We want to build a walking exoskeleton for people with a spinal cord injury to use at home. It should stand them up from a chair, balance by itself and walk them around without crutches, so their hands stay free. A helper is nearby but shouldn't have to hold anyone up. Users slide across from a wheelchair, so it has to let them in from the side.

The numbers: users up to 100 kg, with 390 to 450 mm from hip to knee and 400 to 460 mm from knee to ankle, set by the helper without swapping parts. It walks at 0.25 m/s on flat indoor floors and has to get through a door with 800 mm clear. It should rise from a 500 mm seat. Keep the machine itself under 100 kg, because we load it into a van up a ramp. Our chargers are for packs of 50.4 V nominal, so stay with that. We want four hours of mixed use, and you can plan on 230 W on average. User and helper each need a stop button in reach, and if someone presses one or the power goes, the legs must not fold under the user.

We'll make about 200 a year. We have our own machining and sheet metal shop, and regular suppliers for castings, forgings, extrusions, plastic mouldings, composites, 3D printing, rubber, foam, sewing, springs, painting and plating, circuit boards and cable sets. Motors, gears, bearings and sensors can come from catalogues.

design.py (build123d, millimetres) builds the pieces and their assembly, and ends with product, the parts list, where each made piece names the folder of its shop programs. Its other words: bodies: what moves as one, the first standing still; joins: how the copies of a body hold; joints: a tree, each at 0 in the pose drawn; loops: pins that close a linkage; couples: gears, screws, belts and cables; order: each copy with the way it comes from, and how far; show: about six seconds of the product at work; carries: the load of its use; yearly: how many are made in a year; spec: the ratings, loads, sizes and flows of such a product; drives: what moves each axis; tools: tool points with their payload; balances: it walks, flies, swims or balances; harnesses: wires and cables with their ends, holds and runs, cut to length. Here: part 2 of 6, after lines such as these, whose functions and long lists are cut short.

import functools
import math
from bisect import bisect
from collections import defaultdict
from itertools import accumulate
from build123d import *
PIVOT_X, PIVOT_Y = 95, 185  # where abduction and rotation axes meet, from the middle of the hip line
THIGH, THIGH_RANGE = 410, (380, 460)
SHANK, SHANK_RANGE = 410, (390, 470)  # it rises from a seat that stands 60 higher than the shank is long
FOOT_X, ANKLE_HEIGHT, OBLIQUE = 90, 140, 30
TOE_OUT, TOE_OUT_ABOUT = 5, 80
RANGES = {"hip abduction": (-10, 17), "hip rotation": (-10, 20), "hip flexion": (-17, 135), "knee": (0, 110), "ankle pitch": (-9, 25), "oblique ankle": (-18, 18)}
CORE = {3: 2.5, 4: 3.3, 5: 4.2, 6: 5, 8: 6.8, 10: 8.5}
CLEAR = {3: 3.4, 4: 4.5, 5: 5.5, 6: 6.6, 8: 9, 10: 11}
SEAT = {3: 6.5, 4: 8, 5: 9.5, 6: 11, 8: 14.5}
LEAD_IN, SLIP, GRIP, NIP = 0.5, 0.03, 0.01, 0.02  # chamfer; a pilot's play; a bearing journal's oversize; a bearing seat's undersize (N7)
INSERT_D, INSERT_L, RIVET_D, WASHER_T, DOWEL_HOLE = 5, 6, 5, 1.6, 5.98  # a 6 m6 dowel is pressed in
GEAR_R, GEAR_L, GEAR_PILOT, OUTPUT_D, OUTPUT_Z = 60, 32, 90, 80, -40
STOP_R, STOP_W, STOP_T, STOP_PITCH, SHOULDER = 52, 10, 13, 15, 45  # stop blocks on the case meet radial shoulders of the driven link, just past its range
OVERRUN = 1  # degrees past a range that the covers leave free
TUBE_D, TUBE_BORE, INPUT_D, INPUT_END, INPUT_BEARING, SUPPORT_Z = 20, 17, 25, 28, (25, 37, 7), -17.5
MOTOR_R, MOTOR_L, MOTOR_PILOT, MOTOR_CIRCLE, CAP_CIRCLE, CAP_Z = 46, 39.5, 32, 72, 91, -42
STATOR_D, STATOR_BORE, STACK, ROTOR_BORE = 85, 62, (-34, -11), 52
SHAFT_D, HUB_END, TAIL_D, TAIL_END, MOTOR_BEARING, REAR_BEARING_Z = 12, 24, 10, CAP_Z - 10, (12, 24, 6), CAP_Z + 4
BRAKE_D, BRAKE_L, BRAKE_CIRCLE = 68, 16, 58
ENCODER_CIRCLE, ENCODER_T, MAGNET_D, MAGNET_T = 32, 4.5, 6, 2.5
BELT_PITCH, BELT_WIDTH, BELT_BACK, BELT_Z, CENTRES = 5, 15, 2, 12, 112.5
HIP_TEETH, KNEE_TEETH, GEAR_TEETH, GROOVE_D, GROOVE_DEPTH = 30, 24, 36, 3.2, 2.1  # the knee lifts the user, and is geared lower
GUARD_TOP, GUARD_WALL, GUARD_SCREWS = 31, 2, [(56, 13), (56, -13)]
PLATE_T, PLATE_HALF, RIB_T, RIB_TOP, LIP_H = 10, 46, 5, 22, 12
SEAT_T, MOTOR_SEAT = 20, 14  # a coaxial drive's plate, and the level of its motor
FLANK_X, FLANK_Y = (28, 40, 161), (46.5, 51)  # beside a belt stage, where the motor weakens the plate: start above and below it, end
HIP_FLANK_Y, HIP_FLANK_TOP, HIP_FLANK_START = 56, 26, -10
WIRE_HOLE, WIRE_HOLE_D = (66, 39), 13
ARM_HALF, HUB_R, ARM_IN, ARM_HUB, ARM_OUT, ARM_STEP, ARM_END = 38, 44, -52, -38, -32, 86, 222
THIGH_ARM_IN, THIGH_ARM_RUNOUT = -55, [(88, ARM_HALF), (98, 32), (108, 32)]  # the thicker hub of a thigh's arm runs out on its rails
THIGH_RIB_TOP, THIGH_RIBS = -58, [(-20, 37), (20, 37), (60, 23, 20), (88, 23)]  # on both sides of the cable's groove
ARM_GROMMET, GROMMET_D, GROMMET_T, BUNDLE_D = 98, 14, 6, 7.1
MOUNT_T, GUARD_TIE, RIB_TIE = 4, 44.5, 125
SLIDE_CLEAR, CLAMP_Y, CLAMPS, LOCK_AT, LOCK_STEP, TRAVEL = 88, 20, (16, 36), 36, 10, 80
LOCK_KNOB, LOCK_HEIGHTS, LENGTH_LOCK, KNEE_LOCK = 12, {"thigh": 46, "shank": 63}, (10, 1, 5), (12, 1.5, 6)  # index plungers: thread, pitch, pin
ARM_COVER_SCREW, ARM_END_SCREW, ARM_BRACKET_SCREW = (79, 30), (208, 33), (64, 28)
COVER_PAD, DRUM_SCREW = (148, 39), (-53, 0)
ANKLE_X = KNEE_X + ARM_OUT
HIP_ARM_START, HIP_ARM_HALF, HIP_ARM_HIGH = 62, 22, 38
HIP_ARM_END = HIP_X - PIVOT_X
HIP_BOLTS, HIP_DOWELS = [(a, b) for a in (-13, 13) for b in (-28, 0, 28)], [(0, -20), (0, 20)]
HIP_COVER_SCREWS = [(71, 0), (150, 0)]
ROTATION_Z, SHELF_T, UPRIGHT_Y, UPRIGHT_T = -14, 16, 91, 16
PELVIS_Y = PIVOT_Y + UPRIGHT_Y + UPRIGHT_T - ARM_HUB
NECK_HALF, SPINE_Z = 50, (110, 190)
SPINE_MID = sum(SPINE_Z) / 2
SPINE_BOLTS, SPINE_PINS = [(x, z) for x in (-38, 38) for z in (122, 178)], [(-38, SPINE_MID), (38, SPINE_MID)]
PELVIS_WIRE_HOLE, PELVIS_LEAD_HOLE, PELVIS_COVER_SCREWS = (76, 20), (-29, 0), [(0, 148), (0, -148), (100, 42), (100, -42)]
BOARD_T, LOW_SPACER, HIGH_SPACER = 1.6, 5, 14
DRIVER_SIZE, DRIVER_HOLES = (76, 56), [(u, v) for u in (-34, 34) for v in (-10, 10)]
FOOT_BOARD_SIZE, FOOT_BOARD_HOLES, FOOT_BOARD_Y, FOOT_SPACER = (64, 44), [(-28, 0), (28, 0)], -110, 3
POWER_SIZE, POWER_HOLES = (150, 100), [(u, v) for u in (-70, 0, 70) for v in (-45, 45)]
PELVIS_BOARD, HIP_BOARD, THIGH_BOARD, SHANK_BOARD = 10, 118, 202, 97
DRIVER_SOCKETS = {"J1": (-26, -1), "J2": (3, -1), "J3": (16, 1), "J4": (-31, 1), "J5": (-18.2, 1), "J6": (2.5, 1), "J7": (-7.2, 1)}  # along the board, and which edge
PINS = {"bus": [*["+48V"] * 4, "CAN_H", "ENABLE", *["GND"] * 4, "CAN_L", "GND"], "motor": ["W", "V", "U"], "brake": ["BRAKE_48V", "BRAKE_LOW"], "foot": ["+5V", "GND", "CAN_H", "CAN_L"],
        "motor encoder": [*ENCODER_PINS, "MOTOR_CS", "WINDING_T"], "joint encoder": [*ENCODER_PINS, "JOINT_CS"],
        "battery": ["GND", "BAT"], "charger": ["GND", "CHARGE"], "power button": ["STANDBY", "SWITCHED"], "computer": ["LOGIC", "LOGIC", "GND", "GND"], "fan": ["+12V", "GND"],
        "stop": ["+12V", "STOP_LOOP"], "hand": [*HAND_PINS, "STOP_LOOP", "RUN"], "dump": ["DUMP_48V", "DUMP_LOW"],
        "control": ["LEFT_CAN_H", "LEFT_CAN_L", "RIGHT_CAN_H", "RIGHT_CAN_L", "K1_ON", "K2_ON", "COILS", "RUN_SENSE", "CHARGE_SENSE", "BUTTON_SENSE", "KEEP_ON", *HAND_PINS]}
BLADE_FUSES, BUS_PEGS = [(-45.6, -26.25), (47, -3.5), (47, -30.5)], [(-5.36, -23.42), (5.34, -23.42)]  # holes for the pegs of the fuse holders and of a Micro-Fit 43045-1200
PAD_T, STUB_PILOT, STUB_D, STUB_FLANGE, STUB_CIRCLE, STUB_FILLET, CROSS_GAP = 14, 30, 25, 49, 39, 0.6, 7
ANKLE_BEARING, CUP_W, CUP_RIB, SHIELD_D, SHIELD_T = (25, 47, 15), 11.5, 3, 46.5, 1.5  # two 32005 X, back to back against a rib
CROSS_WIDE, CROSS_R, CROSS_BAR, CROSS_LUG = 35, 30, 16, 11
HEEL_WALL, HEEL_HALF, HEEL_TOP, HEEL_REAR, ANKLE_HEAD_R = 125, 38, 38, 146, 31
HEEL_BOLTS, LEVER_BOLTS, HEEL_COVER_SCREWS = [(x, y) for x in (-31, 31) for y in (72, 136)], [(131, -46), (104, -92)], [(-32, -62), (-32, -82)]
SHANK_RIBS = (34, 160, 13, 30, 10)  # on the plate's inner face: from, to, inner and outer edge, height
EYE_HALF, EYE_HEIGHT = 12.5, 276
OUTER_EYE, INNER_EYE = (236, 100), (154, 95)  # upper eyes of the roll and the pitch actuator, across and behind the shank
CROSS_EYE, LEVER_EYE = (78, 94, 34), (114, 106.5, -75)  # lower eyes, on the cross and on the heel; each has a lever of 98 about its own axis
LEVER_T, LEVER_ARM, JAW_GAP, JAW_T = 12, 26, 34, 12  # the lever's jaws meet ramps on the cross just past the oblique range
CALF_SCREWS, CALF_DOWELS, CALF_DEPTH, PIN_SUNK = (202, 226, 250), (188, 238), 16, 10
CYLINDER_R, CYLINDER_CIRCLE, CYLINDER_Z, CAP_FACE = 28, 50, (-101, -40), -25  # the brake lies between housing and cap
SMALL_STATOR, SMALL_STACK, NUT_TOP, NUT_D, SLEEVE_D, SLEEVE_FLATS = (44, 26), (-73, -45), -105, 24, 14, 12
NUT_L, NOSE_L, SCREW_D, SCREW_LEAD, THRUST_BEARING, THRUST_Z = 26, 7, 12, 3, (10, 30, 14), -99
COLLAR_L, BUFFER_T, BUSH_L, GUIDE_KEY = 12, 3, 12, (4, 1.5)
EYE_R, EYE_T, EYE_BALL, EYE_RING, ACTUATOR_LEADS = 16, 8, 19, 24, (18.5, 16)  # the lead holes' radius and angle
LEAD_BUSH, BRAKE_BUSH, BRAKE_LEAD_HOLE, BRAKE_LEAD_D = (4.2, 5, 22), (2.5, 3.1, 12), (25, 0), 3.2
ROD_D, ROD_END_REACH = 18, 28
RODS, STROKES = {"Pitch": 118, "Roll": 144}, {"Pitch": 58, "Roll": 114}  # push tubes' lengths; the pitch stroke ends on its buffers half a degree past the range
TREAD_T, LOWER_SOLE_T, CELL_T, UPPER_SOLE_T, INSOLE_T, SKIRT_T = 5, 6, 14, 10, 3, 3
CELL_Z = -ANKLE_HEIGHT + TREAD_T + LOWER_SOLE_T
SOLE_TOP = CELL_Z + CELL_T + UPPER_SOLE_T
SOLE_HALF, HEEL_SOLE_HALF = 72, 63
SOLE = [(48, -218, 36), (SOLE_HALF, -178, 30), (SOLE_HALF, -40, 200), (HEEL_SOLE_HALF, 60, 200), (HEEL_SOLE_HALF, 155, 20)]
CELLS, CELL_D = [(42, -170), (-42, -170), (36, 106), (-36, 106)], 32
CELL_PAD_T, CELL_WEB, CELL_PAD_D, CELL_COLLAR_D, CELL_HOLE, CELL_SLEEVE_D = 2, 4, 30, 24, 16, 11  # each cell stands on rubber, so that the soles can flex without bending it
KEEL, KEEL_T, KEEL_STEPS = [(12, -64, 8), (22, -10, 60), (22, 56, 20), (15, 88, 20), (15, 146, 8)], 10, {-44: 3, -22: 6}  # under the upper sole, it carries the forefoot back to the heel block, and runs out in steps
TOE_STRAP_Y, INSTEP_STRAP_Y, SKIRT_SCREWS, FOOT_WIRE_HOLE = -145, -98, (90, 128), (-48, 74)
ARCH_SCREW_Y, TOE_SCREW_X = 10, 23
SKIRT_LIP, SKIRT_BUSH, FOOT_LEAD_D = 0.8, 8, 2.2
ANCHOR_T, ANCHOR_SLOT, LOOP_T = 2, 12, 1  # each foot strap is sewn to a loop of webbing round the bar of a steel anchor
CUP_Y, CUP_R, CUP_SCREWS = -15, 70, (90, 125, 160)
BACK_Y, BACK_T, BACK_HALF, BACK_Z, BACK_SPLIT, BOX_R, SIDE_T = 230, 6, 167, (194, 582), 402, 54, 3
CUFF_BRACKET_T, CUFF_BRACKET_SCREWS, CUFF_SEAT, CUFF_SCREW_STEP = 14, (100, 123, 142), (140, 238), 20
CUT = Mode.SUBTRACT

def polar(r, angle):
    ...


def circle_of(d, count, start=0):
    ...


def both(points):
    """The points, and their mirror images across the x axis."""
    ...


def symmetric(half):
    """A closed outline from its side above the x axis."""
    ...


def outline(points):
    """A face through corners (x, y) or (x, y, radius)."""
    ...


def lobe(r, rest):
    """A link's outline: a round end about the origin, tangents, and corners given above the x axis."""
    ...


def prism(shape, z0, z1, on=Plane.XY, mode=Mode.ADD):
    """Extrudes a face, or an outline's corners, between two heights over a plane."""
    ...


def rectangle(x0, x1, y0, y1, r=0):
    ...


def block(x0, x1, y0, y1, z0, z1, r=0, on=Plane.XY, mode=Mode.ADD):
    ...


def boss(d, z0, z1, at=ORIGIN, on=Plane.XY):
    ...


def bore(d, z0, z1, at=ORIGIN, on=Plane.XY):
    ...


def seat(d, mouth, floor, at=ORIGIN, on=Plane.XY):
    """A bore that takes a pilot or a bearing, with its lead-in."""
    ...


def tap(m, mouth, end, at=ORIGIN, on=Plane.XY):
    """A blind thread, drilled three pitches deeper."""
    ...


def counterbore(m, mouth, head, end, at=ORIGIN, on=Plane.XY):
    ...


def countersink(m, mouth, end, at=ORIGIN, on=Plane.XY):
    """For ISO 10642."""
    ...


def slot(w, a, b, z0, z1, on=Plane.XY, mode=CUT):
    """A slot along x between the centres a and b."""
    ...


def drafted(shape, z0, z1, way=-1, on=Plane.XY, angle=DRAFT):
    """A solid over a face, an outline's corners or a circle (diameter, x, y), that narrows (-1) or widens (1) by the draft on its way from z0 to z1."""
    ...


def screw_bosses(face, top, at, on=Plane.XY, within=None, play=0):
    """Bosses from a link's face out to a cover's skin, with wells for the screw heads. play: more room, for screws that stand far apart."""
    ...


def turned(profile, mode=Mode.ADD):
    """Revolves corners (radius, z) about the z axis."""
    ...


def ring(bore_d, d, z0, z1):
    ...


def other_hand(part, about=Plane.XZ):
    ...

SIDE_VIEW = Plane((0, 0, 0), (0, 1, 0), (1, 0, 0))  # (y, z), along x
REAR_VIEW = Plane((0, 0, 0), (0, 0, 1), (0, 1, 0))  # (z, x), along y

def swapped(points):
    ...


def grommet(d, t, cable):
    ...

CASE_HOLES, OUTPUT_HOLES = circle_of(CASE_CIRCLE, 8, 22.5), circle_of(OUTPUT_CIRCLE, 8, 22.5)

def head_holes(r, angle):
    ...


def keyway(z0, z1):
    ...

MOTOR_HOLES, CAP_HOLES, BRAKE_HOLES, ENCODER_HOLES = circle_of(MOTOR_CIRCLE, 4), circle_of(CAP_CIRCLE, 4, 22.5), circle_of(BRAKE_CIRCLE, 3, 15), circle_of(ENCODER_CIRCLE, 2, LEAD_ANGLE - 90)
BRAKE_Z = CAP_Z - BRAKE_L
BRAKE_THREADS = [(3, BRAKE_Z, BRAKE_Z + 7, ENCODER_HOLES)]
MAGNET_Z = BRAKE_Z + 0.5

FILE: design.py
def make_magnet_carrier():
    """Aluminium, so that no steel lies round the encoder's magnet."""
    with BuildPart() as part:
        turned([(0, TAIL_END + 4), (2, TAIL_END + 4), (2, TAIL_END), (3.9, TAIL_END), (3.9, MAGNET_Z), (0, MAGNET_Z)])
        bore(MAGNET_D + 0.1, MAGNET_Z, MAGNET_Z + MAGNET_T)
    return part.part


def stator(d, hole, stack):
    with BuildPart() as part:
        r, a, b = (d - 0.04) / 2, *stack
        turned([(hole / 2, a), (hole / 2 + 1.5, a), (hole / 2 + 1.5, a - 4.5, 1.5), (r - 2.5, a - 4.5, 1), (r - 2.5, a), (r, a), (r, b), (r - 2.5, b), (r - 2.5, b + 4, 1), (hole / 2 + 1.5, b + 4, 1.5), (hole / 2 + 1.5, b), (hole / 2, b)])
    return part.part


def make_motor_stator():
    return stator(STATOR_D, STATOR_BORE, STACK)


def make_motor_rotor():
    return ring(ROTOR_BORE, STATOR_BORE - 1, *STACK)


def make_brake_body():
    with BuildPart() as part:
        turned([(12, CAP_Z), (BRAKE_D / 2, CAP_Z), (BRAKE_D / 2, BRAKE_Z), (12, BRAKE_Z), (12, CAP_Z - 5.1), (26, CAP_Z - 5.1), (26, CAP_Z - 1.9), (12, CAP_Z - 1.9)])
        counterbore(3, BRAKE_Z, BRAKE_Z + 3, CAP_Z, BRAKE_HOLES)
        bore(3, *BRAKE_THREADS[0][1:])
    return part.part


def make_brake_disc():
    with BuildPart() as part:
        front, rear = CAP_Z - 1, BRAKE_Z + 3
        turned([(TAIL_D / 2, front), (11, front), (11, front - 1), (25.5, front - 1), (25.5, front - 4), (11, front - 4), (11, rear), (TAIL_D / 2, rear)])
        block(TAIL_D / 2 - 0.98, 7, -4, 4, rear, front)
    return part.part


def make_motor_encoder():
    with BuildPart() as part:
        slot(16, (-12, 0), (12, 0), 0, ENCODER_T, mode=Mode.ADD)
        countersink(3, ENCODER_T, 0, circle_of(ENCODER_CIRCLE, 2))
    return part.part


# ================================================================ Belt stage
def tip_radius(teeth):
    return round(teeth * BELT_PITCH / math.tau - 0.57, 2)


def pulley_teeth(teeth):
    r, w = tip_radius(teeth), GROOVE_D / 2
    floor = r - GROOVE_DEPTH + w
    groove = Face(Wire([Edge.make_line((r + 1, w), (floor, w)), Edge.make_three_point_arc((floor, w), (floor - w, 0), (floor, -w)), Edge.make_line((floor, -w), (r + 1, -w)), Edge.make_line((r + 1, -w), (r + 1, w))]))
    extrude([Rot(0, 0, 360 * k / teeth) * Pos(0, 0, BELT_Z) * groove for k in range(teeth)], BELT_WIDTH, dir=(0, 0, 1), mode=CUT)


def motor_pulley(teeth):
    with BuildPart() as part:
        r, hole, top = tip_radius(teeth), SHAFT_D / 2, BELT_Z + BELT_WIDTH
        turned([(hole + LEAD_IN, BELT_Z), (r, BELT_Z), (r, top), (r + 2.2, top), (r + 2.2, top + 1), (8, top + 1), (8, HUB_END), (hole, HUB_END), (hole, BELT_Z + LEAD_IN)])
        pulley_teeth(teeth)
        keyway(BELT_Z, HUB_END)
    return part.part


def make_motor_pulley():
    return motor_pulley(HIP_TEETH)


def make_knee_motor_pulley():
    return motor_pulley(KNEE_TEETH)


def make_gear_pulley():
    with BuildPart() as part:
        r, hole, top = tip_radius(GEAR_TEETH), (INPUT_D + SLIP) / 2, BELT_Z + BELT_WIDTH
        turned([(hole + LEAD_IN, 9), (14.3, 9), (14.3, BELT_Z - 1), (r + 2, BELT_Z - 1), (r + 2, BELT_Z), (r, BELT_Z), (r, top), (hole, top), (hole, 9 + LEAD_IN)])
        pulley_teeth(GEAR_TEETH)
        bore(4, -r, r, [(0, BELT_Z + BELT_WIDTH / 2)], SIDE_VIEW)
    return part.part


def belt_line(more, teeth=HIP_TEETH):
    """The outline round both pulleys, so much outside their tips."""
    a, b = tip_radius(GEAR_TEETH) + more, tip_radius(teeth) + more
    angle = math.degrees(math.acos((a - b) / CENTRES))
    (x0, y0), (x1, y1) = polar(a, angle), polar(b, angle)
    return Face(Wire([Edge.make_line((x0, -y0), (CENTRES + x1, -y1)), Edge.make_three_point_arc((CENTRES + x1, -y1), (CENTRES + b, 0), (CENTRES + x1, y1)),
                      Edge.make_line((CENTRES + x1, y1), (x0, y0)), Edge.make_three_point_arc((x0, y0), (-a, 0), (x0, -y0))]))


def toothed_belt(teeth):
    with BuildPart() as part:
        prism(belt_line(BELT_BACK, teeth), BELT_Z + 0.1, BELT_Z + BELT_WIDTH - 0.1)
        prism(belt_line(0, teeth), BELT_Z, BELT_Z + BELT_WIDTH, mode=CUT)
    return part.part


def make_toothed_belt():
    return toothed_belt(HIP_TEETH)


def make_knee_toothed_belt():
    return toothed_belt(KNEE_TEETH)


def guard_body(less):
    solid = drafted(belt_line(4 + GUARD_WALL - less), PLATE_T, GUARD_TOP - less * 0.9)
    return solid.fillet(3 - less, solid.faces().sort_by(Axis.Z)[-1].edges())


def make_belt_guard():
    with BuildPart() as part:
        add(guard_body(0))
        add(guard_body(GUARD_WALL), mode=CUT)
        screw_bosses(PLATE_T, GUARD_TOP - 1, GUARD_SCREWS)
        bore(TUBE_D + 2, PLATE_T, GUARD_TOP)
        for y in (-5, 5):
            block(GUARD_TIE - 2.5, GUARD_TIE + 2.5, y - 1, y + 1, GUARD_TOP - 3, GUARD_TOP, mode=CUT)  # a bridge for a cable tie
    return part.part


# ================================================================ Links
def gear_seat(t):
    seat(GEAR_PILOT, 0, 2)
    counterbore(5, t, 5, 0, CASE_HOLES)


def coaxial_seat(y=0):
    """A gear on one face of a plate and its motor on the other."""
    on = Plane((0, y, 0))
    seat(GEAR_PILOT, 0, 2, on=on)
    counterbore(5, SEAT_T, 5, 0, CASE_HOLES, on)
    bore(2 * MOTOR_R + 0.6, MOTOR_SEAT, SEAT_T, on=on)
    seat(MOTOR_PILOT, MOTOR_SEAT, 0, on=on)
    counterbore(4, 2, 8, MOTOR_SEAT, MOTOR_HOLES, on)


def belt_seat():
    """A hollow gear, and slots in which its motor slides to tension the belt."""
    gear_seat(PLATE_T)
    seat(INPUT_BEARING[1] - NIP, 2, 9)  # seat of a 6805
    bore(33, 0, PLATE_T)
    for w, (x, y) in [(MOTOR_PILOT + 0.2, (0, 0)), *((CLEAR[4], p) for p in MOTOR_HOLES)]:
        slot(w, (CENTRES + x - 1.5, y), (CENTRES + x + 1.5, y), 0, PLATE_T)
    bore(4, 0, PLATE_T, GUARD_SCREWS)


def ribs(corners, z0, z1, mode=Mode.ADD):
    """Along both edges of a plate."""
    for s in (1, -1):
        prism([(x, s * y, *r) for x, y, *r in corners], z0, z1, mode=mode)


RIB_Y, LIP_Y, LIP_START = PLATE_HALF - RIB_T, ARM_HALF + 0.05, COVER_PAD[0] + 7
RIB_PAD = [(COVER_PAD[0] + x, y, r) for x, y, r in ((13, RIB_Y, 6), (4, COVER_PAD[1] - 6, 4), (-4, COVER_PAD[1] - 6, 4), (-13, RIB_Y, 6))]  # for a cover screw


def slideway(top):
    """The end of a plate that slides on a limb arm, between two lips."""
    slot(22, (top - 10, 0), (top + 5, 0), 0, PLATE_T)
    bore(6, 0, PLATE_T, both([(top - c, CLAMP_Y) for c in CLAMPS]))
    bore(LENGTH_LOCK[0], 0, PLATE_T, [(top - LOCK_AT, 0)])
    bore(4, 0, RIB_TOP, both([COVER_PAD]))


def board_holes(x):
    return [(x + v, u) for u, v in DRIVER_HOLES]


THIGH_TOP, SHANK_TOP = THIGH_RANGE[0] - SLIDE_CLEAR, SHANK_RANGE[0] - SLIDE_CLEAR


def make_thigh_plate():
    with BuildPart() as part:
        (above, below, end), (inner, outer) = FLANK_X, FLANK_Y
        edge = [(end - 7, outer), (end, PLATE_HALF, 8), (THIGH_TOP, PLATE_HALF)]
        prism(lobe(GEAR_R, [(60, outer, 40), *edge]), 0, PLATE_T)
        ribs([(above, inner), (above, outer), *edge, (THIGH_TOP, RIB_Y), *RIB_PAD, (CENTRES - 6, RIB_Y, 10), (CENTRES - 16, inner, 10)], PLATE_T, RIB_TOP)
        ribs([(below, inner), (below, outer), *edge, (THIGH_TOP, LIP_Y), (LIP_START, LIP_Y), (LIP_START, inner, 4.5)], -LIP_H, 0)
        slideway(THIGH_TOP)
        belt_seat()
        bore(WIRE_HOLE_D, 0, PLATE_T, both([WIRE_HOLE]))
        bore(4, 0, PLATE_T, [DRUM_SCREW])
        bore(3, 0, PLATE_T, board_holes(THIGH_BOARD))
        block(170, 236, -26, 26, 5, PLATE_T, r=8, mode=CUT)
        for s in (1, -1):
            tap(6, s * outer, s * (outer - 15), [(PLATE_T / 2, x) for x in CUFF_BRACKET_SCREWS], REAR_VIEW)
    return part.part


def make_hip_plate():
    with BuildPart() as part:
        end = PIVOT_Y + HIP_ARM_HALF
        edge = [(PIVOT_Y - 30, HIP_FLANK_Y, 20), (PIVOT_Y - 8, PLATE_HALF, 20), (end, PLATE_HALF)]
        prism(lobe(GEAR_R, [(FLANK_X[0], HIP_FLANK_Y), *edge]), 0, HIP_FLANK_TOP)
        prism(symmetric([(-GEAR_R, GEAR_R), (HIP_FLANK_START, GEAR_R), (HIP_FLANK_START, RIB_Y), (end, RIB_Y)]), PLATE_T, HIP_FLANK_TOP, mode=CUT)  # the flanks run on past the gear's axis
        belt_seat()
        bore(SEAT[5], PLATE_T, HIP_FLANK_TOP, CASE_HOLES)
        counterbore(6, PLATE_T, 5, 0, [(PIVOT_Y + a, b) for a, b in HIP_BOLTS])
        bore(6.02, 0, PLATE_T, [(PIVOT_Y + a, b) for a, b in HIP_DOWELS])
    return part.part


STUB_HOLES, SHANK_DRUM_SCREW, SHANK_WIRE_HOLE = circle_of(STUB_CIRCLE, 8, 22.5), (-31, 0), (50, 0)


def make_shank_plate():
    with BuildPart() as part:
        prism(lobe(37, [(CENTRES, PLATE_HALF), (SHANK_TOP, PLATE_HALF)]), 0, PLATE_T)
        prism(lobe(36, [(SHANK_WIRE_HOLE[0] - 7, 36, 6)]), PLATE_T, PAD_T)
        ribs(rectangle(*SHANK_RIBS[:4], 4), -SHANK_RIBS[4], 0)
        ribs([(CENTRES + 6, RIB_Y), (CENTRES + 6, PLATE_HALF), (SHANK_TOP, PLATE_HALF), (SHANK_TOP, RIB_Y), *RIB_PAD], PLATE_T, RIB_TOP)
        ribs(rectangle(LIP_START, SHANK_TOP, LIP_Y, PLATE_HALF), -LIP_H, 0)
        slideway(SHANK_TOP)
        seat(STUB_PILOT, PAD_T, 0)
        bore(5, 0, PAD_T, STUB_HOLES)
        bore(4, 0, PAD_T, [SHANK_DRUM_SCREW])
        tap(3, 0, 7, head_holes(ANKLE_HEAD_R, 0))
        bore(12, 0, PLATE_T, [SHANK_WIRE_HOLE])
        bore(3, 0, PLATE_T, board_holes(SHANK_BOARD))
        block(166, 216, -24, 24, 5, PLATE_T, r=8, mode=CUT)
        for s in (1, -1):
            tap(6, s * PLATE_HALF, s * (PLATE_HALF - 16), [(PLATE_T / 2, x) for x in CALF_SCREWS], REAR_VIEW)
            bore(DOWEL_HOLE, s * PLATE_HALF, s * (PLATE_HALF - 11), [(PLATE_T / 2, x) for x in CALF_DOWELS], REAR_VIEW)
            bore(CLEAR[3], s * PLATE_HALF, s * (PLATE_HALF - RIB_T - 1), [(RIB_TOP - 5, RIB_TIE)], REAR_VIEW)  # for a cable tie
    return part.part


def output_seat(face, back, on=Plane.XY):
    """The recess for a gear's output flange, and its bolt circle."""
    seat(OUTPUT_D, face, face + math.copysign(2, back - face), on=on)
    bore(CLEAR[6], face, back, OUTPUT_HOLES, on)


def hub(length):
    """The outline of a link on a gear's output, with a shoulder for each stop block."""
    root, tip = polar(HUB_R, SHOULDER), polar(STOP_R + 4, SHOULDER)
    corners = symmetric([root, tip, (STOP_R, ARM_HALF), (length, ARM_HALF)])
    face = Face(Wire([*(Edge.make_line(a, b) for a, b in zip(corners, corners[1:])), Edge.make_three_point_arc(corners[-1], (-HUB_R, 0), root)]))
    face = face.fillet_2d(4.2, [face.vertices().sort_by_distance((*p, 0))[0] for p in both([root])])
    return face if face.normal_at().Z > 0 else -face


def arm_blank():
    """The upper half of a thigh or shank."""
    prism(hub(ARM_END), ARM_IN, ARM_HUB)
    block(ARM_STEP, ARM_END, -ARM_HALF, ARM_HALF, ARM_HUB, ARM_OUT)


def arm_cuts(inner):
    """inner: the level of the arm's inner face."""
    bore(2 * MOTOR_R + 4, inner, ARM_OUT, [(THIGH_RANGE[0] - CENTRES, 0)])
    output_seat(ARM_HUB, inner)
    bore(SEAT[6], inner, ARM_IN + 6.5, OUTPUT_HOLES)
    bore(26, inner, ARM_HUB)
    block(SLIDE_CLEAR + CLAMPS[0] - 6.5, ARM_END - 7, -CLAMP_Y - 6.5, CLAMP_Y + 6.5, inner, ARM_HUB, r=6.5, mode=CUT)
    slot(GROMMET_D + 5, (ARM_GROMMET, 0), (ARM_GROMMET + 20, 0), inner, ARM_HUB)
    block(0, ARM_GROMMET, -5.5, 5.5, inner, ARM_IN + 7.5, mode=CUT)
    bore(GROMMET_D, ARM_HUB, ARM_OUT, [(ARM_GROMMET, 0)])
    for y in (CLAMP_Y, -CLAMP_Y):
        slot(CLEAR[6], (SLIDE_CLEAR + CLAMPS[0] + 0.3, y), (SLIDE_CLEAR + CLAMPS[1] + TRAVEL - 0.3, y), ARM_HUB, ARM_OUT)
    bore(LENGTH_LOCK[2] + 0.2, ARM_HUB, ARM_OUT, [(SLIDE_CLEAR + LOCK_AT + k, 0) for k in range(0, TRAVEL + 1, LOCK_STEP)])
    bore(4, inner, ARM_HUB, [*both([ARM_COVER_SCREW]), (ARM_COVER_SCREW[0], 0)])
    tap(4, ARM_IN, ARM_IN + 9, both([ARM_END_SCREW]))


def make_limb_arm():
    """A shank's, with the threads for the knee bracket."""
    with BuildPart() as part:
        arm_blank()
        arm_cuts(ARM_IN)
        bore(5, ARM_IN, ARM_HUB, both([ARM_BRACKET_SCREW]))
    return part.part


def make_thigh_arm():
    """Thicker than a shank's, and ribbed: on one leg, all that hangs beside the hip bends it sideways."""
    with BuildPart() as part:
        arm_blank()
        prism(hub(THIGH_ARM_RUNOUT[0][0]), THIGH_ARM_IN, ARM_IN)
        prism(symmetric(THIGH_ARM_RUNOUT), THIGH_ARM_IN, ARM_IN)
        prism(symmetric(THIGH_RIBS), THIGH_RIB_TOP, THIGH_ARM_IN)
        arm_cuts(THIGH_RIB_TOP)
    return part.part


def make_hip_arm():
    """From the rotation gear out to the hip plate; z = 0 is the gear's face."""
    with BuildPart() as part:
        mid = -ROTATION_Z
        prism(lobe(GEAR_R, [(78, HIP_ARM_HALF, 10), (HIP_ARM_END, HIP_ARM_HALF)]), 0, SEAT_T)
        block(HIP_ARM_START, HIP_ARM_END, -HIP_ARM_HALF, HIP_ARM_HALF, mid - HIP_ARM_HIGH, mid + HIP_ARM_HIGH)
        coaxial_seat()
        for s in (1, -1):
            face = mid + s * HIP_ARM_HIGH
            block(80, 140, -15, 15, *sorted((face, face - 25 * s)), r=9, mode=CUT)
            tap(4, face, face - 8.5 * s, HIP_COVER_SCREWS)
            tap(3, s * HIP_ARM_HALF, s * (HIP_ARM_HALF - 9.5), [(mid + v, HIP_BOARD + u) for u, v in DRIVER_HOLES], REAR_VIEW)
        tap(6, HIP_ARM_END, HIP_ARM_END - 13, [(a, mid + b) for a, b in HIP_BOLTS], SIDE_VIEW)
        bore(6, HIP_ARM_END, HIP_ARM_END - 11, [(a, mid + b) for a, b in HIP_DOWELS], SIDE_VIEW)
    return part.part


SHELF_TOP = ROTATION_Z + ARM_HUB


def make_hip_bracket():
    """Between the outputs of the abduction and rotation gears."""
    with BuildPart() as part:
        rear, bottom = UPRIGHT_Y + UPRIGHT_T, SHELF_TOP - SHELF_T
        prism(Rot(0, 0, 90) * hub(rear), bottom, SHELF_TOP)
        prism(Rot(0, 0, 180) * hub(-bottom), UPRIGHT_Y, rear, REAR_VIEW)
        prism([(UPRIGHT_Y - 12, bottom), (rear, bottom), (rear, SHELF_TOP + 12), (UPRIGHT_Y, SHELF_TOP + 12), (UPRIGHT_Y, SHELF_TOP, 9), (UPRIGHT_Y - 12, SHELF_TOP)], -ARM_HALF, ARM_HALF, SIDE_VIEW)
        output_seat(SHELF_TOP, bottom)
        bore(SEAT[6], bottom, bottom + 6.5, OUTPUT_HOLES)
        output_seat(rear, UPRIGHT_Y, REAR_VIEW)
        bore(36, bottom, SHELF_TOP)
        bore(36, UPRIGHT_Y, rear, on=REAR_VIEW)
    return part.part


def make_pelvis_plate():
    """x is up, z to the rear."""
    with BuildPart() as part:
        prism(symmetric([(-GEAR_R, PIVOT_X), (GEAR_R, PIVOT_X), (GEAR_R, NECK_HALF, 30), (SPINE_Z[1], NECK_HALF, 8)]), 0, SEAT_T)
        boss(2 * GEAR_R, 0, SEAT_T, both([(0, PIVOT_X)]))
        for y in (PIVOT_X, -PIVOT_X):
            coaxial_seat(y)
        block(-38, 102, -30, 30, 0, 11, r=9, mode=CUT)
        bore(GROMMET_D, 0, SEAT_T, both([PELVIS_WIRE_HOLE]))
        bore(GROMMET_D + 4, 0, SEAT_T - GROMMET_T, both([PELVIS_WIRE_HOLE]))
        bore(12, 0, SEAT_T, [PELVIS_LEAD_HOLE])
        bore(25, 0, SEAT_T, [(SPINE_MID, 0)])
        counterbore(8, SEAT_T, 11, 0, swapped(SPINE_BOLTS))
        bore(8.02, 0, SEAT_T, swapped(SPINE_PINS))
        tap(3, SEAT_T, SEAT_T - 9.5, board_holes(PELVIS_BOARD))
        tap(4, SEAT_T, SEAT_T - 8.5, PELVIS_COVER_SCREWS)
    return part.part


def make_spine():
    with BuildPart() as part:
        front = BACK_Y + BACK_T
        block(-NECK_HALF, NECK_HALF, front, PELVIS_Y, *SPINE_Z, r=3)
        prism([(-27, front + 9, 9), (27, front + 9, 9), (27, PELVIS_Y - 9, 9), (-27, PELVIS_Y - 9, 9)], *SPINE_Z, mode=CUT)
        for s in (1, -1):
            block(*sorted((s * 35, s * 70)), front + 26, PELVIS_Y - 26, *SPINE_Z, r=9, mode=CUT)
        tap(8, front, front + 17, swapped(SPINE_BOLTS + SPINE_PINS), REAR_VIEW)
        tap(8, PELVIS_Y, PELVIS_Y - 17, swapped(SPINE_BOLTS), REAR_VIEW)
        bore(8, PELVIS_Y, PELVIS_Y - 13, swapped(SPINE_PINS), REAR_VIEW)
        bore(25, PELVIS_Y - 9, PELVIS_Y, [(SPINE_MID, 0)], REAR_VIEW)
    return part.part


def board(size, holes, peg=0, pegs=()):
    with BuildPart() as part:
        block(-size[0] / 2, size[0] / 2, -size[1] / 2, size[1] / 2, 0, BOARD_T)
        bore(3.2, 0, BOARD_T, holes)
        if pegs:
            bore(peg, 0, BOARD_T, pegs)
    return part.part


def cell_pins(k):
    return ["+3V3", "GND", f"CELL{k}_P", f"CELL{k}_N"]


def leg_pins(side):
    return [f"{side}_{net.strip('+')}" if net == "+48V" or "CAN" in net else net for net in PINS["bus"]]


def make_driver_board():
    return board(DRIVER_SIZE, DRIVER_HOLES, 3, [(DRIVER_SOCKETS[ref][0] + u, v) for ref in ("J1", "J2") for u, v in BUS_PEGS])

def make_foot_board():
    return board(FOOT_BOARD_SIZE, FOOT_BOARD_HOLES)


def make_power_board():
    return board(POWER_SIZE, POWER_HOLES, 2.4, BLADE_FUSES)


# ================================================================ Ankle actuator
FLANGE_HOLES = circle_of(CYLINDER_CIRCLE, 4, 45)
ACTUATOR_LEAD_HOLES = both([polar(*ACTUATOR_LEADS)])
FLANGE_Z, ENCODER_FLOOR = CYLINDER_Z[0] - 5, THRUST_Z + THRUST_BEARING[2] + 2
JOURNAL_TOP, STUD_TOP, SLEEVE_TOP = ENCODER_FLOOR + 10, ENCODER_FLOOR + 28, CAP_FACE - 3
GUIDE_D, GUIDE_BORE = 30, NUT_D + 0.5


def bush_top(kind):
    return NUT_TOP - NUT_L - STROKES[kind] - COLLAR_L - BUFFER_T


def make_actuator_cap():
    with BuildPart() as part:
        z, pilot = CAP_FACE, (SMALL_STATOR[0] - SLIP) / 2
        turned([(0, z + 5), (CYLINDER_R, z + 5), (CYLINDER_R, z), (pilot, z), (pilot, z - 1.5), (20, z - 1.5), (20, z), (0, z)])
        prism(Rot(0, 0, -90) * lobe(EYE_R, [(-z - 5, EYE_R)]), -EYE_T / 2, EYE_T / 2, SIDE_VIEW)
        bore(EYE_RING, -EYE_T, EYE_T, on=SIDE_VIEW)
        bore(CLEAR[3], z, z + 5, FLANGE_HOLES)
    return part.part


def make_ankle_brake_body():
    with BuildPart() as part:
        z, r = CYLINDER_Z[1], SMALL_STATOR[0] / 2
        turned([(10, z - 0.8), (r - SLIP / 2, z - 0.8), (r - SLIP / 2, z), (CYLINDER_R, z), (CYLINDER_R, CAP_FACE), (r, CAP_FACE), (r, CAP_FACE - 1.7), (10, CAP_FACE - 1.7),
                (10, -28.9), (20, -28.9), (20, -32.1), (10, -32.1)])
        bore(CLEAR[3], z, CAP_FACE, FLANGE_HOLES)
    return part.part


def sleeve_flats(across, z0, z1, mode):
    for s in (1, -1):
        block(*sorted((s * across / 2, s * 8)), -4, 4, z0, z1, mode=mode)


def make_ankle_brake_disc():
    with BuildPart() as part:
        turned([(SLEEVE_D / 2, SLEEVE_TOP), (9.5, SLEEVE_TOP), (9.5, -29), (19.5, -29), (19.5, -32), (9.5, -32), (9.5, -38), (SLEEVE_D / 2, -38)])
        sleeve_flats(SLEEVE_FLATS + 0.04, -38, SLEEVE_TOP, Mode.ADD)
    return part.part


def make_actuator_housing():
    with BuildPart() as part:
        (low, high), r, race = CYLINDER_Z, SMALL_STATOR[0] / 2, THRUST_BEARING[1] / 2
        turned([(race + LEAD_IN, low), (CYLINDER_R, low), (CYLINDER_R, high), (r + LEAD_IN, high), (r, high - LEAD_IN), (r, SMALL_STACK[0]), (r - 1, SMALL_STACK[0]),
                (r - 1, ENCODER_FLOOR), (race - 2, ENCODER_FLOOR), (race - 2, ENCODER_FLOOR - 2), (race, ENCODER_FLOOR - 2), (race, low + LEAD_IN)])
        tap(3, high, high - 11, FLANGE_HOLES)
        tap(3, low, low + 8.5, FLANGE_HOLES)
        bore(LEAD_BUSH[1] + 0.1, low, ENCODER_FLOOR, ACTUATOR_LEAD_HOLES)
        bore(BRAKE_LEAD_D, low, high, [BRAKE_LEAD_HOLE])
    return part.part


def guide_tube(kind):
    with BuildPart() as part:
        z, end, pilot, hole = CYLINDER_Z[0], bush_top(kind) - BUSH_L, (THRUST_BEARING[1] - SLIP) / 2, GUIDE_BORE / 2
        turned([(hole, THRUST_Z), (pilot, THRUST_Z), (pilot, z), (CYLINDER_R, z), (CYLINDER_R, FLANGE_Z), (GUIDE_D / 2, FLANGE_Z), (GUIDE_D / 2, end), (hole + LEAD_IN, end), (hole, end + LEAD_IN)])
        bore(CLEAR[3], FLANGE_Z, z, FLANGE_HOLES)
        bore(LEAD_BUSH[1] + 0.1, FLANGE_Z, z, ACTUATOR_LEAD_HOLES)
        bore(BRAKE_LEAD_D, FLANGE_Z, z, [BRAKE_LEAD_HOLE])
        bore(4, -GUIDE_D, GUIDE_D, [(end + BUSH_L / 2, 0)], REAR_VIEW)
    return part.part


def make_pitch_guide_tube():
    return guide_tube("Pitch")


def make_roll_guide_tube():
    return guide_tube("Roll")


def make_lead_bush(hole, d, length):
    """It lines a lead's hole through guide tube and housing."""
    with BuildPart() as part:
        turned([(hole / 2 + 0.5, -1), (d / 2 + 0.8, -1), (d / 2 + 0.8, 0), (d / 2, 0), (d / 2, length), (hole / 2, length), (hole / 2, -0.5)])
    return part.part


def make_guide_bush():
    """Its bore is broached with the key that stops the push tube from turning. Two set screws in its sides take the blow at the stroke's end."""
    with BuildPart() as part:
        r, hole, (wide, high) = (GUIDE_BORE + 0.04) / 2, ROD_D / 2, GUIDE_KEY
        turned([(hole, 0), (r - LEAD_IN, 0), (r, -LEAD_IN), (r, -BUSH_L), (GUIDE_D / 2, -BUSH_L), (GUIDE_D / 2, -BUSH_L - 2), (hole, -BUSH_L - 2)])
        block(hole - high, hole + 1, -wide / 2, wide / 2, -BUSH_L - 2, 0)
        bore(4.2, -GUIDE_D, GUIDE_D, [(-BUSH_L / 2, 0)], REAR_VIEW)
    return part.part


def push_tube(kind):
    """z = 0 lies against the ball nut. The flats at its end take a spanner."""
    with BuildPart() as part:
        r, length, deep, (wide, high) = (ROD_D - 0.05) / 2, RODS[kind], STROKES[kind] + NOSE_L + 3, GUIDE_KEY
        turned([(10, 0), (NUT_D / 2, 0), (NUT_D / 2, -COLLAR_L), (r, -COLLAR_L), (r, LEAD_IN - length), (r - LEAD_IN, -length), (5, -length), (5, 17 - length), (CORE[10] / 2, 17 - length),
                (CORE[10] / 2, -deep - 0.82), (6.5, -deep), (6.5, -10), (9.5, -10), (9.5, -8.5), (10, -8.5)])
        slot(wide + 0.05, (COLLAR_L + BUFFER_T - 0.5, 0), (length + 1, 0), ROD_D / 2 - high - 0.1, r + 1, Plane((0, 0, 0), (0, 0, -1), (1, 0, 0)))
        ribs(rectangle(-r, r, 8, r + 1), -length, 6 - length, CUT)
    return part.part


def make_pitch_push_tube():
    return push_tube("Pitch")


def make_roll_push_tube():
    return push_tube("Roll")


def make_nut_buffer():
    return ring(SCREW_D + 0.1, 20, 0, BUFFER_T)


def make_rod_buffer():
    return ring(ROD_D + 0.1, NUT_D, 0, BUFFER_T)


def make_rotor_sleeve():
    """The nut of the thrust bearing, centred on the screw's journal. Its flats take a spanner, and then drive the brake's disc."""
    with BuildPart() as part:
        low, (z0, z1), r = ENCODER_FLOOR - 2, SMALL_STACK, (SLEEVE_D - SLIP) / 2
        turned([(5.01, low), (r, low), (r, z0 - 4), (10, z0 - 4), (10, z0), (7.98, z0), (7.98, z1 - LEAD_IN), (7.5, z1), (r, z1), (r, SLEEVE_TOP), (4, SLEEVE_TOP), (4, JOURNAL_TOP + 1), (5.01, JOURNAL_TOP + 1)])
        sleeve_flats(SLEEVE_FLATS, SLEEVE_TOP - 12, SLEEVE_TOP, CUT)
    return part.part


def make_ankle_stator():
    return stator(*SMALL_STATOR, SMALL_STACK)


def make_ankle_rotor():
    return ring(16, SMALL_STATOR[1] - 1, *SMALL_STACK)


def make_actuator_encoder():
    with BuildPart() as part:
        turned(rectangle(7.5, 20.7, ENCODER_FLOOR, ENCODER_FLOOR + 2.5))
        block(14.5, 22, 1.5, 10, ENCODER_FLOOR, ENCODER_FLOOR + 2.5, mode=CUT)
    return part.part


def make_actuator_magnet_ring():
    return ring(14.04, 19, SMALL_STACK[0] - 7, SMALL_STACK[0] - 4)


def ball_screw(kind):
    """A key in its hexagon socket holds it while the rotor sleeve is tightened."""
    with BuildPart() as part:
        end, collar = NUT_TOP - NUT_L - NOSE_L - STROKES[kind], NUT_TOP + BUFFER_T
        turned([(0, end), (SCREW_D / 2, end), (SCREW_D / 2, collar), (10, collar), (10, THRUST_Z - 1), (7.5, THRUST_Z - 1), (7.5, THRUST_Z), (5, THRUST_Z), (5, JOURNAL_TOP), (4, JOURNAL_TOP), (4, STUD_TOP), (0, STUD_TOP)])
        prism(circle_of(4.6, 6), STUD_TOP - 4, STUD_TOP, mode=CUT)
    return part.part


def make_pitch_ball_screw():
    return ball_screw("Pitch")


def make_roll_ball_screw():
    return ball_screw("Roll")


def make_pitch_ball_nut():
    with BuildPart() as part:
        hole = SCREW_D / 2 + 0.03
        turned([(hole, NUT_L), (NUT_D / 2, NUT_L), (NUT_D / 2, 0), (10, 0), (10, -NOSE_L), (hole, -NOSE_L)])
        ribs(rectangle(-8, 8, 11, 13), 2, 10, CUT)
    return part.part


make_roll_ball_nut = make_pitch_ball_nut


def ball(d):
    return Solid.make_sphere(d / 2, Plane.YZ)


def make_eye_ball():
    with BuildPart() as part:
        add(ball(EYE_BALL))
        boss(13, 0.1 - EYE_HALF, EYE_HALF - 0.1, on=SIDE_VIEW)
        bore(10, -EYE_HALF, EYE_HALF, on=SIDE_VIEW)
    return part.part


make_rod_end_ball = make_eye_ball


def make_eye_ring():
    with BuildPart() as part:
        boss(EYE_RING + 0.02, -EYE_T / 2, EYE_T / 2, on=SIDE_VIEW)
        add(ball(EYE_BALL + 0.1), mode=CUT)
    return part.part


def make_rod_end():
    with BuildPart() as part:
        boss(28, -EYE_T / 2, EYE_T / 2, on=SIDE_VIEW)
        boss(10, 12.5, ROD_END_REACH + 14)
        add(ball(EYE_BALL + 0.1), mode=CUT)
    return part.part


# ================================================================ Ankle
CALF_Z, CALF_START = (-14, 14), CALF_DOWELS[0] - 8
OUTER_SEAT, INNER_SEAT = OUTER_EYE[0] - ANKLE_X - EYE_HALF, EYE_HALF - INNER_EYE[1]


def pin_seat(face, end, at, on=Plane.XY, cut=bore):
    """For an ISO 7379 10 x 35: its shoulder stands in a bore, so that the thread isn't bent."""
    bore(10, face, face + math.copysign(PIN_SUNK, end - face), at, on)
    cut(8, face, end, at, on)


def make_left_calf_bracket():
    with BuildPart() as part:
        edge, back, rear, top, seat_end = -PLATE_HALF, -PLATE_HALF - CALF_DEPTH, -OUTER_EYE[1] - 11, EYE_HEIGHT + 12, INNER_SEAT + PIN_SUNK + 14
        prism([(CALF_START, edge), (top - 11, edge), (top, edge - 11, 2), (top, rear, 10), (top - 24, rear, 10), (top - 24, back, 8), (CALF_START, back, 4)], *CALF_Z)
        boss(20, CALF_Z[1], OUTER_SEAT, [(EYE_HEIGHT, -OUTER_EYE[1])])
        block(EYE_HEIGHT - 11, EYE_HEIGHT + 11, INNER_SEAT, seat_end, INNER_EYE[0] - ANKLE_X - 11, CALF_Z[0], r=2)
        pin_seat(OUTER_SEAT, OUTER_SEAT - PIN_SUNK - 15, [(EYE_HEIGHT, -OUTER_EYE[1])], cut=tap)
        pin_seat(INNER_SEAT, seat_end, [(INNER_EYE[0] - ANKLE_X, EYE_HEIGHT)], REAR_VIEW)
        for d, along in ((CLEAR[6], CALF_SCREWS), (6.02, CALF_DOWELS)):
            bore(d, edge, back - 1, [(PLATE_T / 2, x) for x in along], REAR_VIEW)
    return part.part


def make_right_calf_bracket():
    return other_hand(make_left_calf_bracket())


CROSS_SIDE, CROSS_REAR = ANKLE_X - FOOT_X - CROSS_GAP, HEEL_WALL - CROSS_GAP  # the faces toward the stub axles
LUG_FACE = CROSS_EYE[0] - EYE_HALF
STACK_L = 2 * ANKLE_BEARING[2] + CUP_RIB
CONE_SUNK = (CROSS_WIDE - STACK_L) / 2


def ramp(height):
    """Where the face of a jaw passes that height on the cross, when the foot has rolled to its stop."""
    tilt = math.radians(RANGES["oblique ankle"][1] + OVERRUN)
    return (JAW_GAP - height * math.cos(tilt)) / math.sin(tilt), height


def make_left_ankle_cross():
    """x is the pitch axis, y the oblique axis."""
    with BuildPart() as part:
        x0, y0, (_, y, high), back = CROSS_SIDE - CROSS_WIDE, CROSS_REAR - CROSS_WIDE, CROSS_EYE, LUG_FACE - PIN_SUNK - 15
        prism([(x0, 0), (CROSS_SIDE, 0), (CROSS_SIDE, y0 - 10, 20), (CROSS_SIDE - 14, CROSS_REAR, 8), (0, CROSS_REAR), (0, y0), (x0, y0, 11)], -CROSS_BAR, CROSS_BAR)
        prism(lobe(CROSS_R, [(42, CROSS_BAR, 12), (52, CROSS_BAR)]), x0, CROSS_SIDE, SIDE_VIEW)
        prism(Rot(0, 0, 90) * lobe(CROSS_R, [ramp(22), (*ramp(CROSS_BAR), 12), (LUG_FACE, CROSS_BAR)]), y0, CROSS_REAR, REAR_VIEW)
        prism(swapped([(back - 20, 0), (LUG_FACE, 0), (LUG_FACE, high + CROSS_LUG), (back, high + CROSS_LUG)]) + [(22, back, 6.2), (26, back - 20)], y0, y + CROSS_LUG, REAR_VIEW)
        for on, face in ((SIDE_VIEW, CROSS_SIDE), (REAR_VIEW, CROSS_REAR)):
            for mouth, way in ((face, -1), (face - CROSS_WIDE, 1)):
                seat(ANKLE_BEARING[1] - 2 * NIP, mouth, mouth + way * (CROSS_WIDE - CUP_RIB) / 2, on=on)  # R7, for the cup of a 32005 X
            bore(41, face, face - CROSS_WIDE, on=on)
        pin_seat(LUG_FACE, back, [(y, high)], SIDE_VIEW)
    return part.part


def make_right_ankle_cross():
    return other_hand(make_left_ankle_cross(), Plane.YZ)


STUB_SHOULDER = SHIELD_T - CONE_SUNK - CROSS_GAP
STUB_END = 0.2 - CROSS_GAP - CONE_SUNK - STACK_L
STUB_THREAD = 17


def make_stub_axle():
    with BuildPart() as part:
        pilot, r = (STUB_PILOT - SLIP) / 2, (STUB_D + GRIP) / 2
        turned([(0, PAD_T + 6), (STUB_FLANGE / 2, PAD_T + 6), (STUB_FLANGE / 2, PAD_T), (pilot, PAD_T), (pilot, STUB_SHOULDER), (r, STUB_SHOULDER, STUB_FILLET), (r, STUB_END + LEAD_IN), (r - LEAD_IN, STUB_END), (0, STUB_END)])
        tap(8, STUB_END, STUB_END + STUB_THREAD)
        bore(CLEAR[5], PAD_T, PAD_T + 6, STUB_HOLES)
    return part.part


def make_axle_shield():
    """It and the axle washer run in the mouths of the cross's bore, and keep the grease in."""
    with BuildPart() as part:
        r = STUB_D / 2 + 0.05
        turned([(r, 0), (SHIELD_D / 2, 0), (SHIELD_D / 2, SHIELD_T), (r + 0.7, SHIELD_T), (r, SHIELD_T - 0.7)])
    return part.part


def make_cone_spacer():
    """Chosen from rings in steps of 0.02, so that the bearings have no play when the end screw is tight."""
    return ring(STUB_D + 0.1, 30, 0, CUP_RIB)


def make_ankle_bearing(outer):
    """The cup's back face is z = 0."""
    with BuildPart() as part:
        d, outside, width = ANKLE_BEARING
        turned([(19.05, 0), (outside / 2, 0), (outside / 2, CUP_W), (22.05, CUP_W)] if outer else [(d / 2, 0), (19, 0), (22, CUP_W), (17, width), (d / 2, width)])
    return part.part


def make_axle_washer():
    with BuildPart() as part:
        boss(SHIELD_D, 0, 5)
        countersink(8, 5, 0)
    return part.part


def make_ankle_encoder_ring():
    return ring(48.5, 2 * CROSS_R, 0, 1.4)


HEEL_SEAT = Plane((0, *polar(HEEL_WALL, -OBLIQUE)), (0, *polar(1, 90 - OBLIQUE)), (0, *polar(1, -OBLIQUE)))


def on_heel_wall(up):
    return tuple(HEEL_SEAT.from_local_coords((up, 0, 0)))[1:]


def make_heel_block():
    with BuildPart() as part:
        low, high = on_heel_wall(-35), on_heel_wall(HEEL_TOP)
        prism([(62, SOLE_TOP), (HEEL_REAR, SOLE_TOP), (HEEL_REAR, high[1] - (HEEL_REAR - high[0]) * math.tan(math.radians(OBLIQUE))), high, (*low, 9), (62, low[1])], -HEEL_HALF, HEEL_HALF, SIDE_VIEW)
        seat(STUB_PILOT, PAD_T, 0, on=HEEL_SEAT)
        bore(STUB_FLANGE + 2, PAD_T, 70, on=HEEL_SEAT)
        bore(5, 0, PAD_T, STUB_HOLES, HEEL_SEAT)
        tap(3, 0, 7, head_holes(ANKLE_HEAD_R, 0), HEEL_SEAT)
        bore(6, SOLE_TOP, low[1], [p for p in HEEL_BOLTS if p[1] < low[0]])
        tap(6, SOLE_TOP, SOLE_TOP + 12, [p for p in HEEL_BOLTS if p[1] > low[0]])
        for s in (1, -1):
            tap(8, s * HEEL_HALF, s * (HEEL_HALF - 15), LEVER_BOLTS, SIDE_VIEW)
            tap(4, HEEL_REAR, HEEL_REAR - 8, [(z, s * x) for x, z in HEEL_COVER_SCREWS], REAR_VIEW)
    return part.part


def make_left_heel_lever():
    """An arm out to the roll actuator, on a plate whose two jaws reach over and under the cross."""
    with BuildPart() as part:
        (x, y, z), face = LEVER_EYE, HEEL_HALF + LEVER_T
        tip, throat = CROSS_EYE[1] + CROSS_LUG + 2, CROSS_REAR + 2.5
        jaw = [(throat, JAW_GAP - 16, 4), (throat + 5, JAW_GAP - 8, 4), (throat + 5, JAW_GAP, 4.2), (tip, JAW_GAP), (tip, JAW_GAP + JAW_T, 3), (throat + 4, JAW_GAP + JAW_T, 8)]
        upper, lower = ([(*tuple((Rot(0, 0, -OBLIQUE) * Pos(along, s * high)).position)[:2], *r) for along, high, *r in jaw] for s in (1, -1))
        prism([*upper, (HEEL_REAR + 2, -44, 12), (HEEL_REAR + 2, lower[-1][1], 16), *reversed(lower)], HEEL_HALF, face, SIDE_VIEW)
        block(y + EYE_HALF, y + EYE_HALF + LEVER_ARM, z - LEVER_ARM / 2, z + LEVER_ARM / 2, face, x + 12, 4, SIDE_VIEW)
        bore(CLEAR[8], HEEL_HALF, face, LEVER_BOLTS, SIDE_VIEW)
        pin_seat(y + EYE_HALF, y + EYE_HALF + LEVER_ARM, [(z, x)], REAR_VIEW)
    return part.part


def make_right_heel_lever():
    return other_hand(make_left_heel_lever(), Plane.YZ)


# ================================================================ Foot; the left one, whose sole is turned out about the heel
SOLE_PLACE = Pos(0, TOE_OUT_ABOUT, 0) * Rot(0, 0, TOE_OUT) * Pos(0, -TOE_OUT_ABOUT, 0)
UPPER_SOLE_Z = SOLE_TOP - UPPER_SOLE_T
EDGE_Z = SOLE_TOP - UPPER_SOLE_T / 2
EDGE_SCREWS = [(SOLE_HALF, TOE_STRAP_Y), (SOLE_HALF, INSTEP_STRAP_Y), *((HEEL_SOLE_HALF, y) for y in SKIRT_SCREWS)]
ARCH_SLANT = math.degrees(math.atan2(SOLE_HALF - HEEL_SOLE_HALF, SOLE[3][1] - SOLE[2][1]))
ARCH_X = SOLE_HALF - (ARCH_SCREW_Y - SOLE[2][1]) * math.tan(math.radians(ARCH_SLANT))
#              on the sole's edge, z outward: at the arch and at the toe
RIM_SEATS = [Plane((s * x, y, EDGE_Z), (0, 0, 1), (*polar(1, 90 - s * turn), 0)) for s in (1, -1) for x, y, turn in ((ARCH_X, ARCH_SCREW_Y, 90 - ARCH_SLANT), (TOE_SCREW_X, SOLE[0][1], 180))]
CUP_HOLES = [(x, CUP_Y + y) for x, y in (polar(CUP_R - 12, a) for a in CUP_SCREWS)]
FOOT_BOARD_SCREWS = [(x, FOOT_BOARD_Y + y) for x, y in FOOT_BOARD_HOLES]


def on_sole(points):
    return [tuple((SOLE_PLACE.inverse() * Pos(x, y)).position)[:2] for x, y in points]


def sole(more=0):
    face = outline([*SOLE, *((-x, y, r) for x, y, r in reversed(SOLE))])
    return Face(face.outer_wire().offset_2d(more)) if more else face


def make_tread():
    with BuildPart() as part:
        prism(sole(SKIRT_T), -ANKLE_HEIGHT, TREAD_T - ANKLE_HEIGHT)
        bore(CELL_COLLAR_D + 2, -ANKLE_HEIGHT, TREAD_T - ANKLE_HEIGHT, CELLS)  # the lower sole's screws come out here
    return part.part


def make_lower_sole():
    with BuildPart() as part:
        prism(sole(SKIRT_T), CELL_Z - LOWER_SOLE_T, CELL_Z)
        bore(CELL_HOLE, CELL_Z - LOWER_SOLE_T, CELL_Z, CELLS)
        bore(CELL_COLLAR_D + 2, CELL_Z - LOWER_SOLE_T, CELL_Z - CELL_WEB, CELLS)
    return part.part


CELL_FLANGE_Z, CELL_FLANGE_T = -CELL_WEB - CELL_PAD_T, 3  # from the lower sole's top


def make_cell_grommet():
    with BuildPart() as part:
        hole, neck = CELL_SLEEVE_D / 2, CELL_HOLE / 2
        turned([(hole, -CELL_WEB), (neck, -CELL_WEB), (neck, 0), (CELL_PAD_D / 2, 0), (CELL_PAD_D / 2, CELL_PAD_T), (hole, CELL_PAD_T)])
    return part.part


def make_rebound_washer():
    """Under the lower sole, it takes the cell's pull"""
    return ring(CELL_SLEEVE_D, CELL_COLLAR_D, CELL_FLANGE_Z, -CELL_WEB)


def make_cell_sleeve():
    """The screw clamps it hard against the cell, and the lower sole floats on the grommet"""
    with BuildPart() as part:
        r, head = CELL_SLEEVE_D / 2, CELL_FLANGE_Z - CELL_FLANGE_T
        turned([(0, head), (CELL_COLLAR_D / 2, head), (CELL_COLLAR_D / 2, CELL_FLANGE_Z), (r, CELL_FLANGE_Z), (r, CELL_PAD_T - LEAD_IN), (r - LEAD_IN, CELL_PAD_T), (0, CELL_PAD_T)])
        countersink(6, head, CELL_PAD_T)
    return part.part


def make_load_cell():
    with BuildPart() as part:
        r = CELL_D / 2
        turned([(3, 0), (r, 0), (r, CELL_T - 2), (7, CELL_T - 2), (7, CELL_T), (3, CELL_T)])
    return part.part


def make_left_upper_sole():
    with BuildPart() as part:
        prism(sole(), UPPER_SOLE_Z, SOLE_TOP)
        prism([*KEEL, *((-x, y, r) for x, y, r in reversed(KEEL))], UPPER_SOLE_Z - KEEL_T, UPPER_SOLE_Z)
        for y, deep in KEEL_STEPS.items():
            block(-SOLE_HALF, SOLE_HALF, KEEL[0][1] - 1, y, UPPER_SOLE_Z - KEEL_T, UPPER_SOLE_Z - deep, mode=CUT)
        bore(CELL_D + 4, UPPER_SOLE_Z - KEEL_T, UPPER_SOLE_Z + CELL_PAD_T, CELLS)
        countersink(6, SOLE_TOP, UPPER_SOLE_Z, CELLS)
        bore(CLEAR[6], UPPER_SOLE_Z, SOLE_TOP, on_sole(HEEL_BOLTS))
        bore(GROMMET_D, UPPER_SOLE_Z, SOLE_TOP, on_sole([FOOT_WIRE_HOLE]))
        tap(4, SOLE_TOP, UPPER_SOLE_Z, CUP_HOLES)
        bore(3, UPPER_SOLE_Z, SOLE_TOP, FOOT_BOARD_SCREWS)
        for x, y in EDGE_SCREWS:
            for s in (1, -1):
                tap(5, s * x, s * (x - 13), [(y, EDGE_Z)], SIDE_VIEW)
        for on in RIM_SEATS:
            tap(5, 0, -13, on=on)
    return part.part


def make_right_upper_sole():
    return other_hand(make_left_upper_sole(), Plane.YZ)


def make_sole_skirt():
    """A thin lip shuts the gap to the lower sole, and is too soft to take load from the cells."""
    with BuildPart() as part:
        prism(sole(SKIRT_T), CELL_Z, SOLE_TOP + INSOLE_T)
        prism(sole(SKIRT_T - SKIRT_LIP), CELL_Z, CELL_Z + 3, mode=CUT)
        prism(sole(0.25), CELL_Z, SOLE_TOP + INSOLE_T, mode=CUT)
        block(-90, 90, INSTEP_STRAP_Y + 40, 170, SOLE_TOP, SOLE_TOP + INSOLE_T, mode=CUT)
        bore(SKIRT_BUSH, -90, 90, [(y, EDGE_Z) for _, y in EDGE_SCREWS], SIDE_VIEW)
        for on in RIM_SEATS:
            bore(SKIRT_BUSH, -1, SKIRT_T + 1, on=on)
    return part.part


def make_skirt_bush():
    return ring(5.3, SKIRT_BUSH, -SKIRT_T, 0)


def make_sole_grommet():
    return grommet(GROMMET_D, UPPER_SOLE_T, FOOT_LEAD_D)


def make_strap_anchor():
    with BuildPart() as part:
        prism(symmetric([(-8, 8, 6), (ANCHOR_SLOT - 4, 17, 3), (ANCHOR_SLOT + 9, 17, 4)]), 0, ANCHOR_T)
        block(ANCHOR_SLOT, ANCHOR_SLOT + 4, -13, 13, 0, ANCHOR_T, r=1.5, mode=CUT)
        bore(CLEAR[5], 0, ANCHOR_T)
    return part.part


def make_anchor_loop():
    with BuildPart() as part:
        bar = ANCHOR_SLOT + 4, ANCHOR_SLOT + 9
        prism([(bar[0] - LOOP_T, -LOOP_T, 0.8), (bar[1] + 1, -LOOP_T, 1), (bar[1] + 4, ANCHOR_T - LOOP_T), (bar[1] + 4, STRAP_SEAT), (bar[0] - LOOP_T, STRAP_SEAT, 0.8)], -12.5, 12.5, Plane.XZ)
        block(*bar, -13, 13, 0, ANCHOR_T, mode=CUT)
    return part.part


def make_insole():
    with BuildPart() as part:
        (x0, y0, r0), (x1, y1, r1), heel = *SOLE[:2], CUP_R - 22
        half = [(x0 - 1, y0 + 1, r0), (x1 - 1, y1, r1), (x1 - 1, -80, 40), (heel, -45, 40), (heel, CUP_Y + heel, heel - 1)]
        prism([*half, *((-x, y, r) for x, y, r in reversed(half))], SOLE_TOP, SOLE_TOP + INSOLE_T)
    return part.part


def make_left_heel_cup():
    with BuildPart() as part:
        section = [(CUP_R - 20, 0), (CUP_R, 0), (CUP_R, 95), (CUP_R - 4, 95), (CUP_R - 4, 8), (CUP_R - 8, 4), (CUP_R - 20, 4)]
        revolve(Pos(0, CUP_Y, SOLE_TOP) * Rot(0, 0, 78) * (Plane.XZ * outline(section)), Axis((0, CUP_Y, 0), (0, 0, 1)), 92)
        countersink(4, SOLE_TOP + 4, SOLE_TOP, CUP_HOLES)
        bore(9, SOLE_TOP + 4, SOLE_TOP + 10, CUP_HOLES)
    return part.part


def make_right_heel_cup():
    return other_hand(make_left_heel_cup(), Plane.YZ)
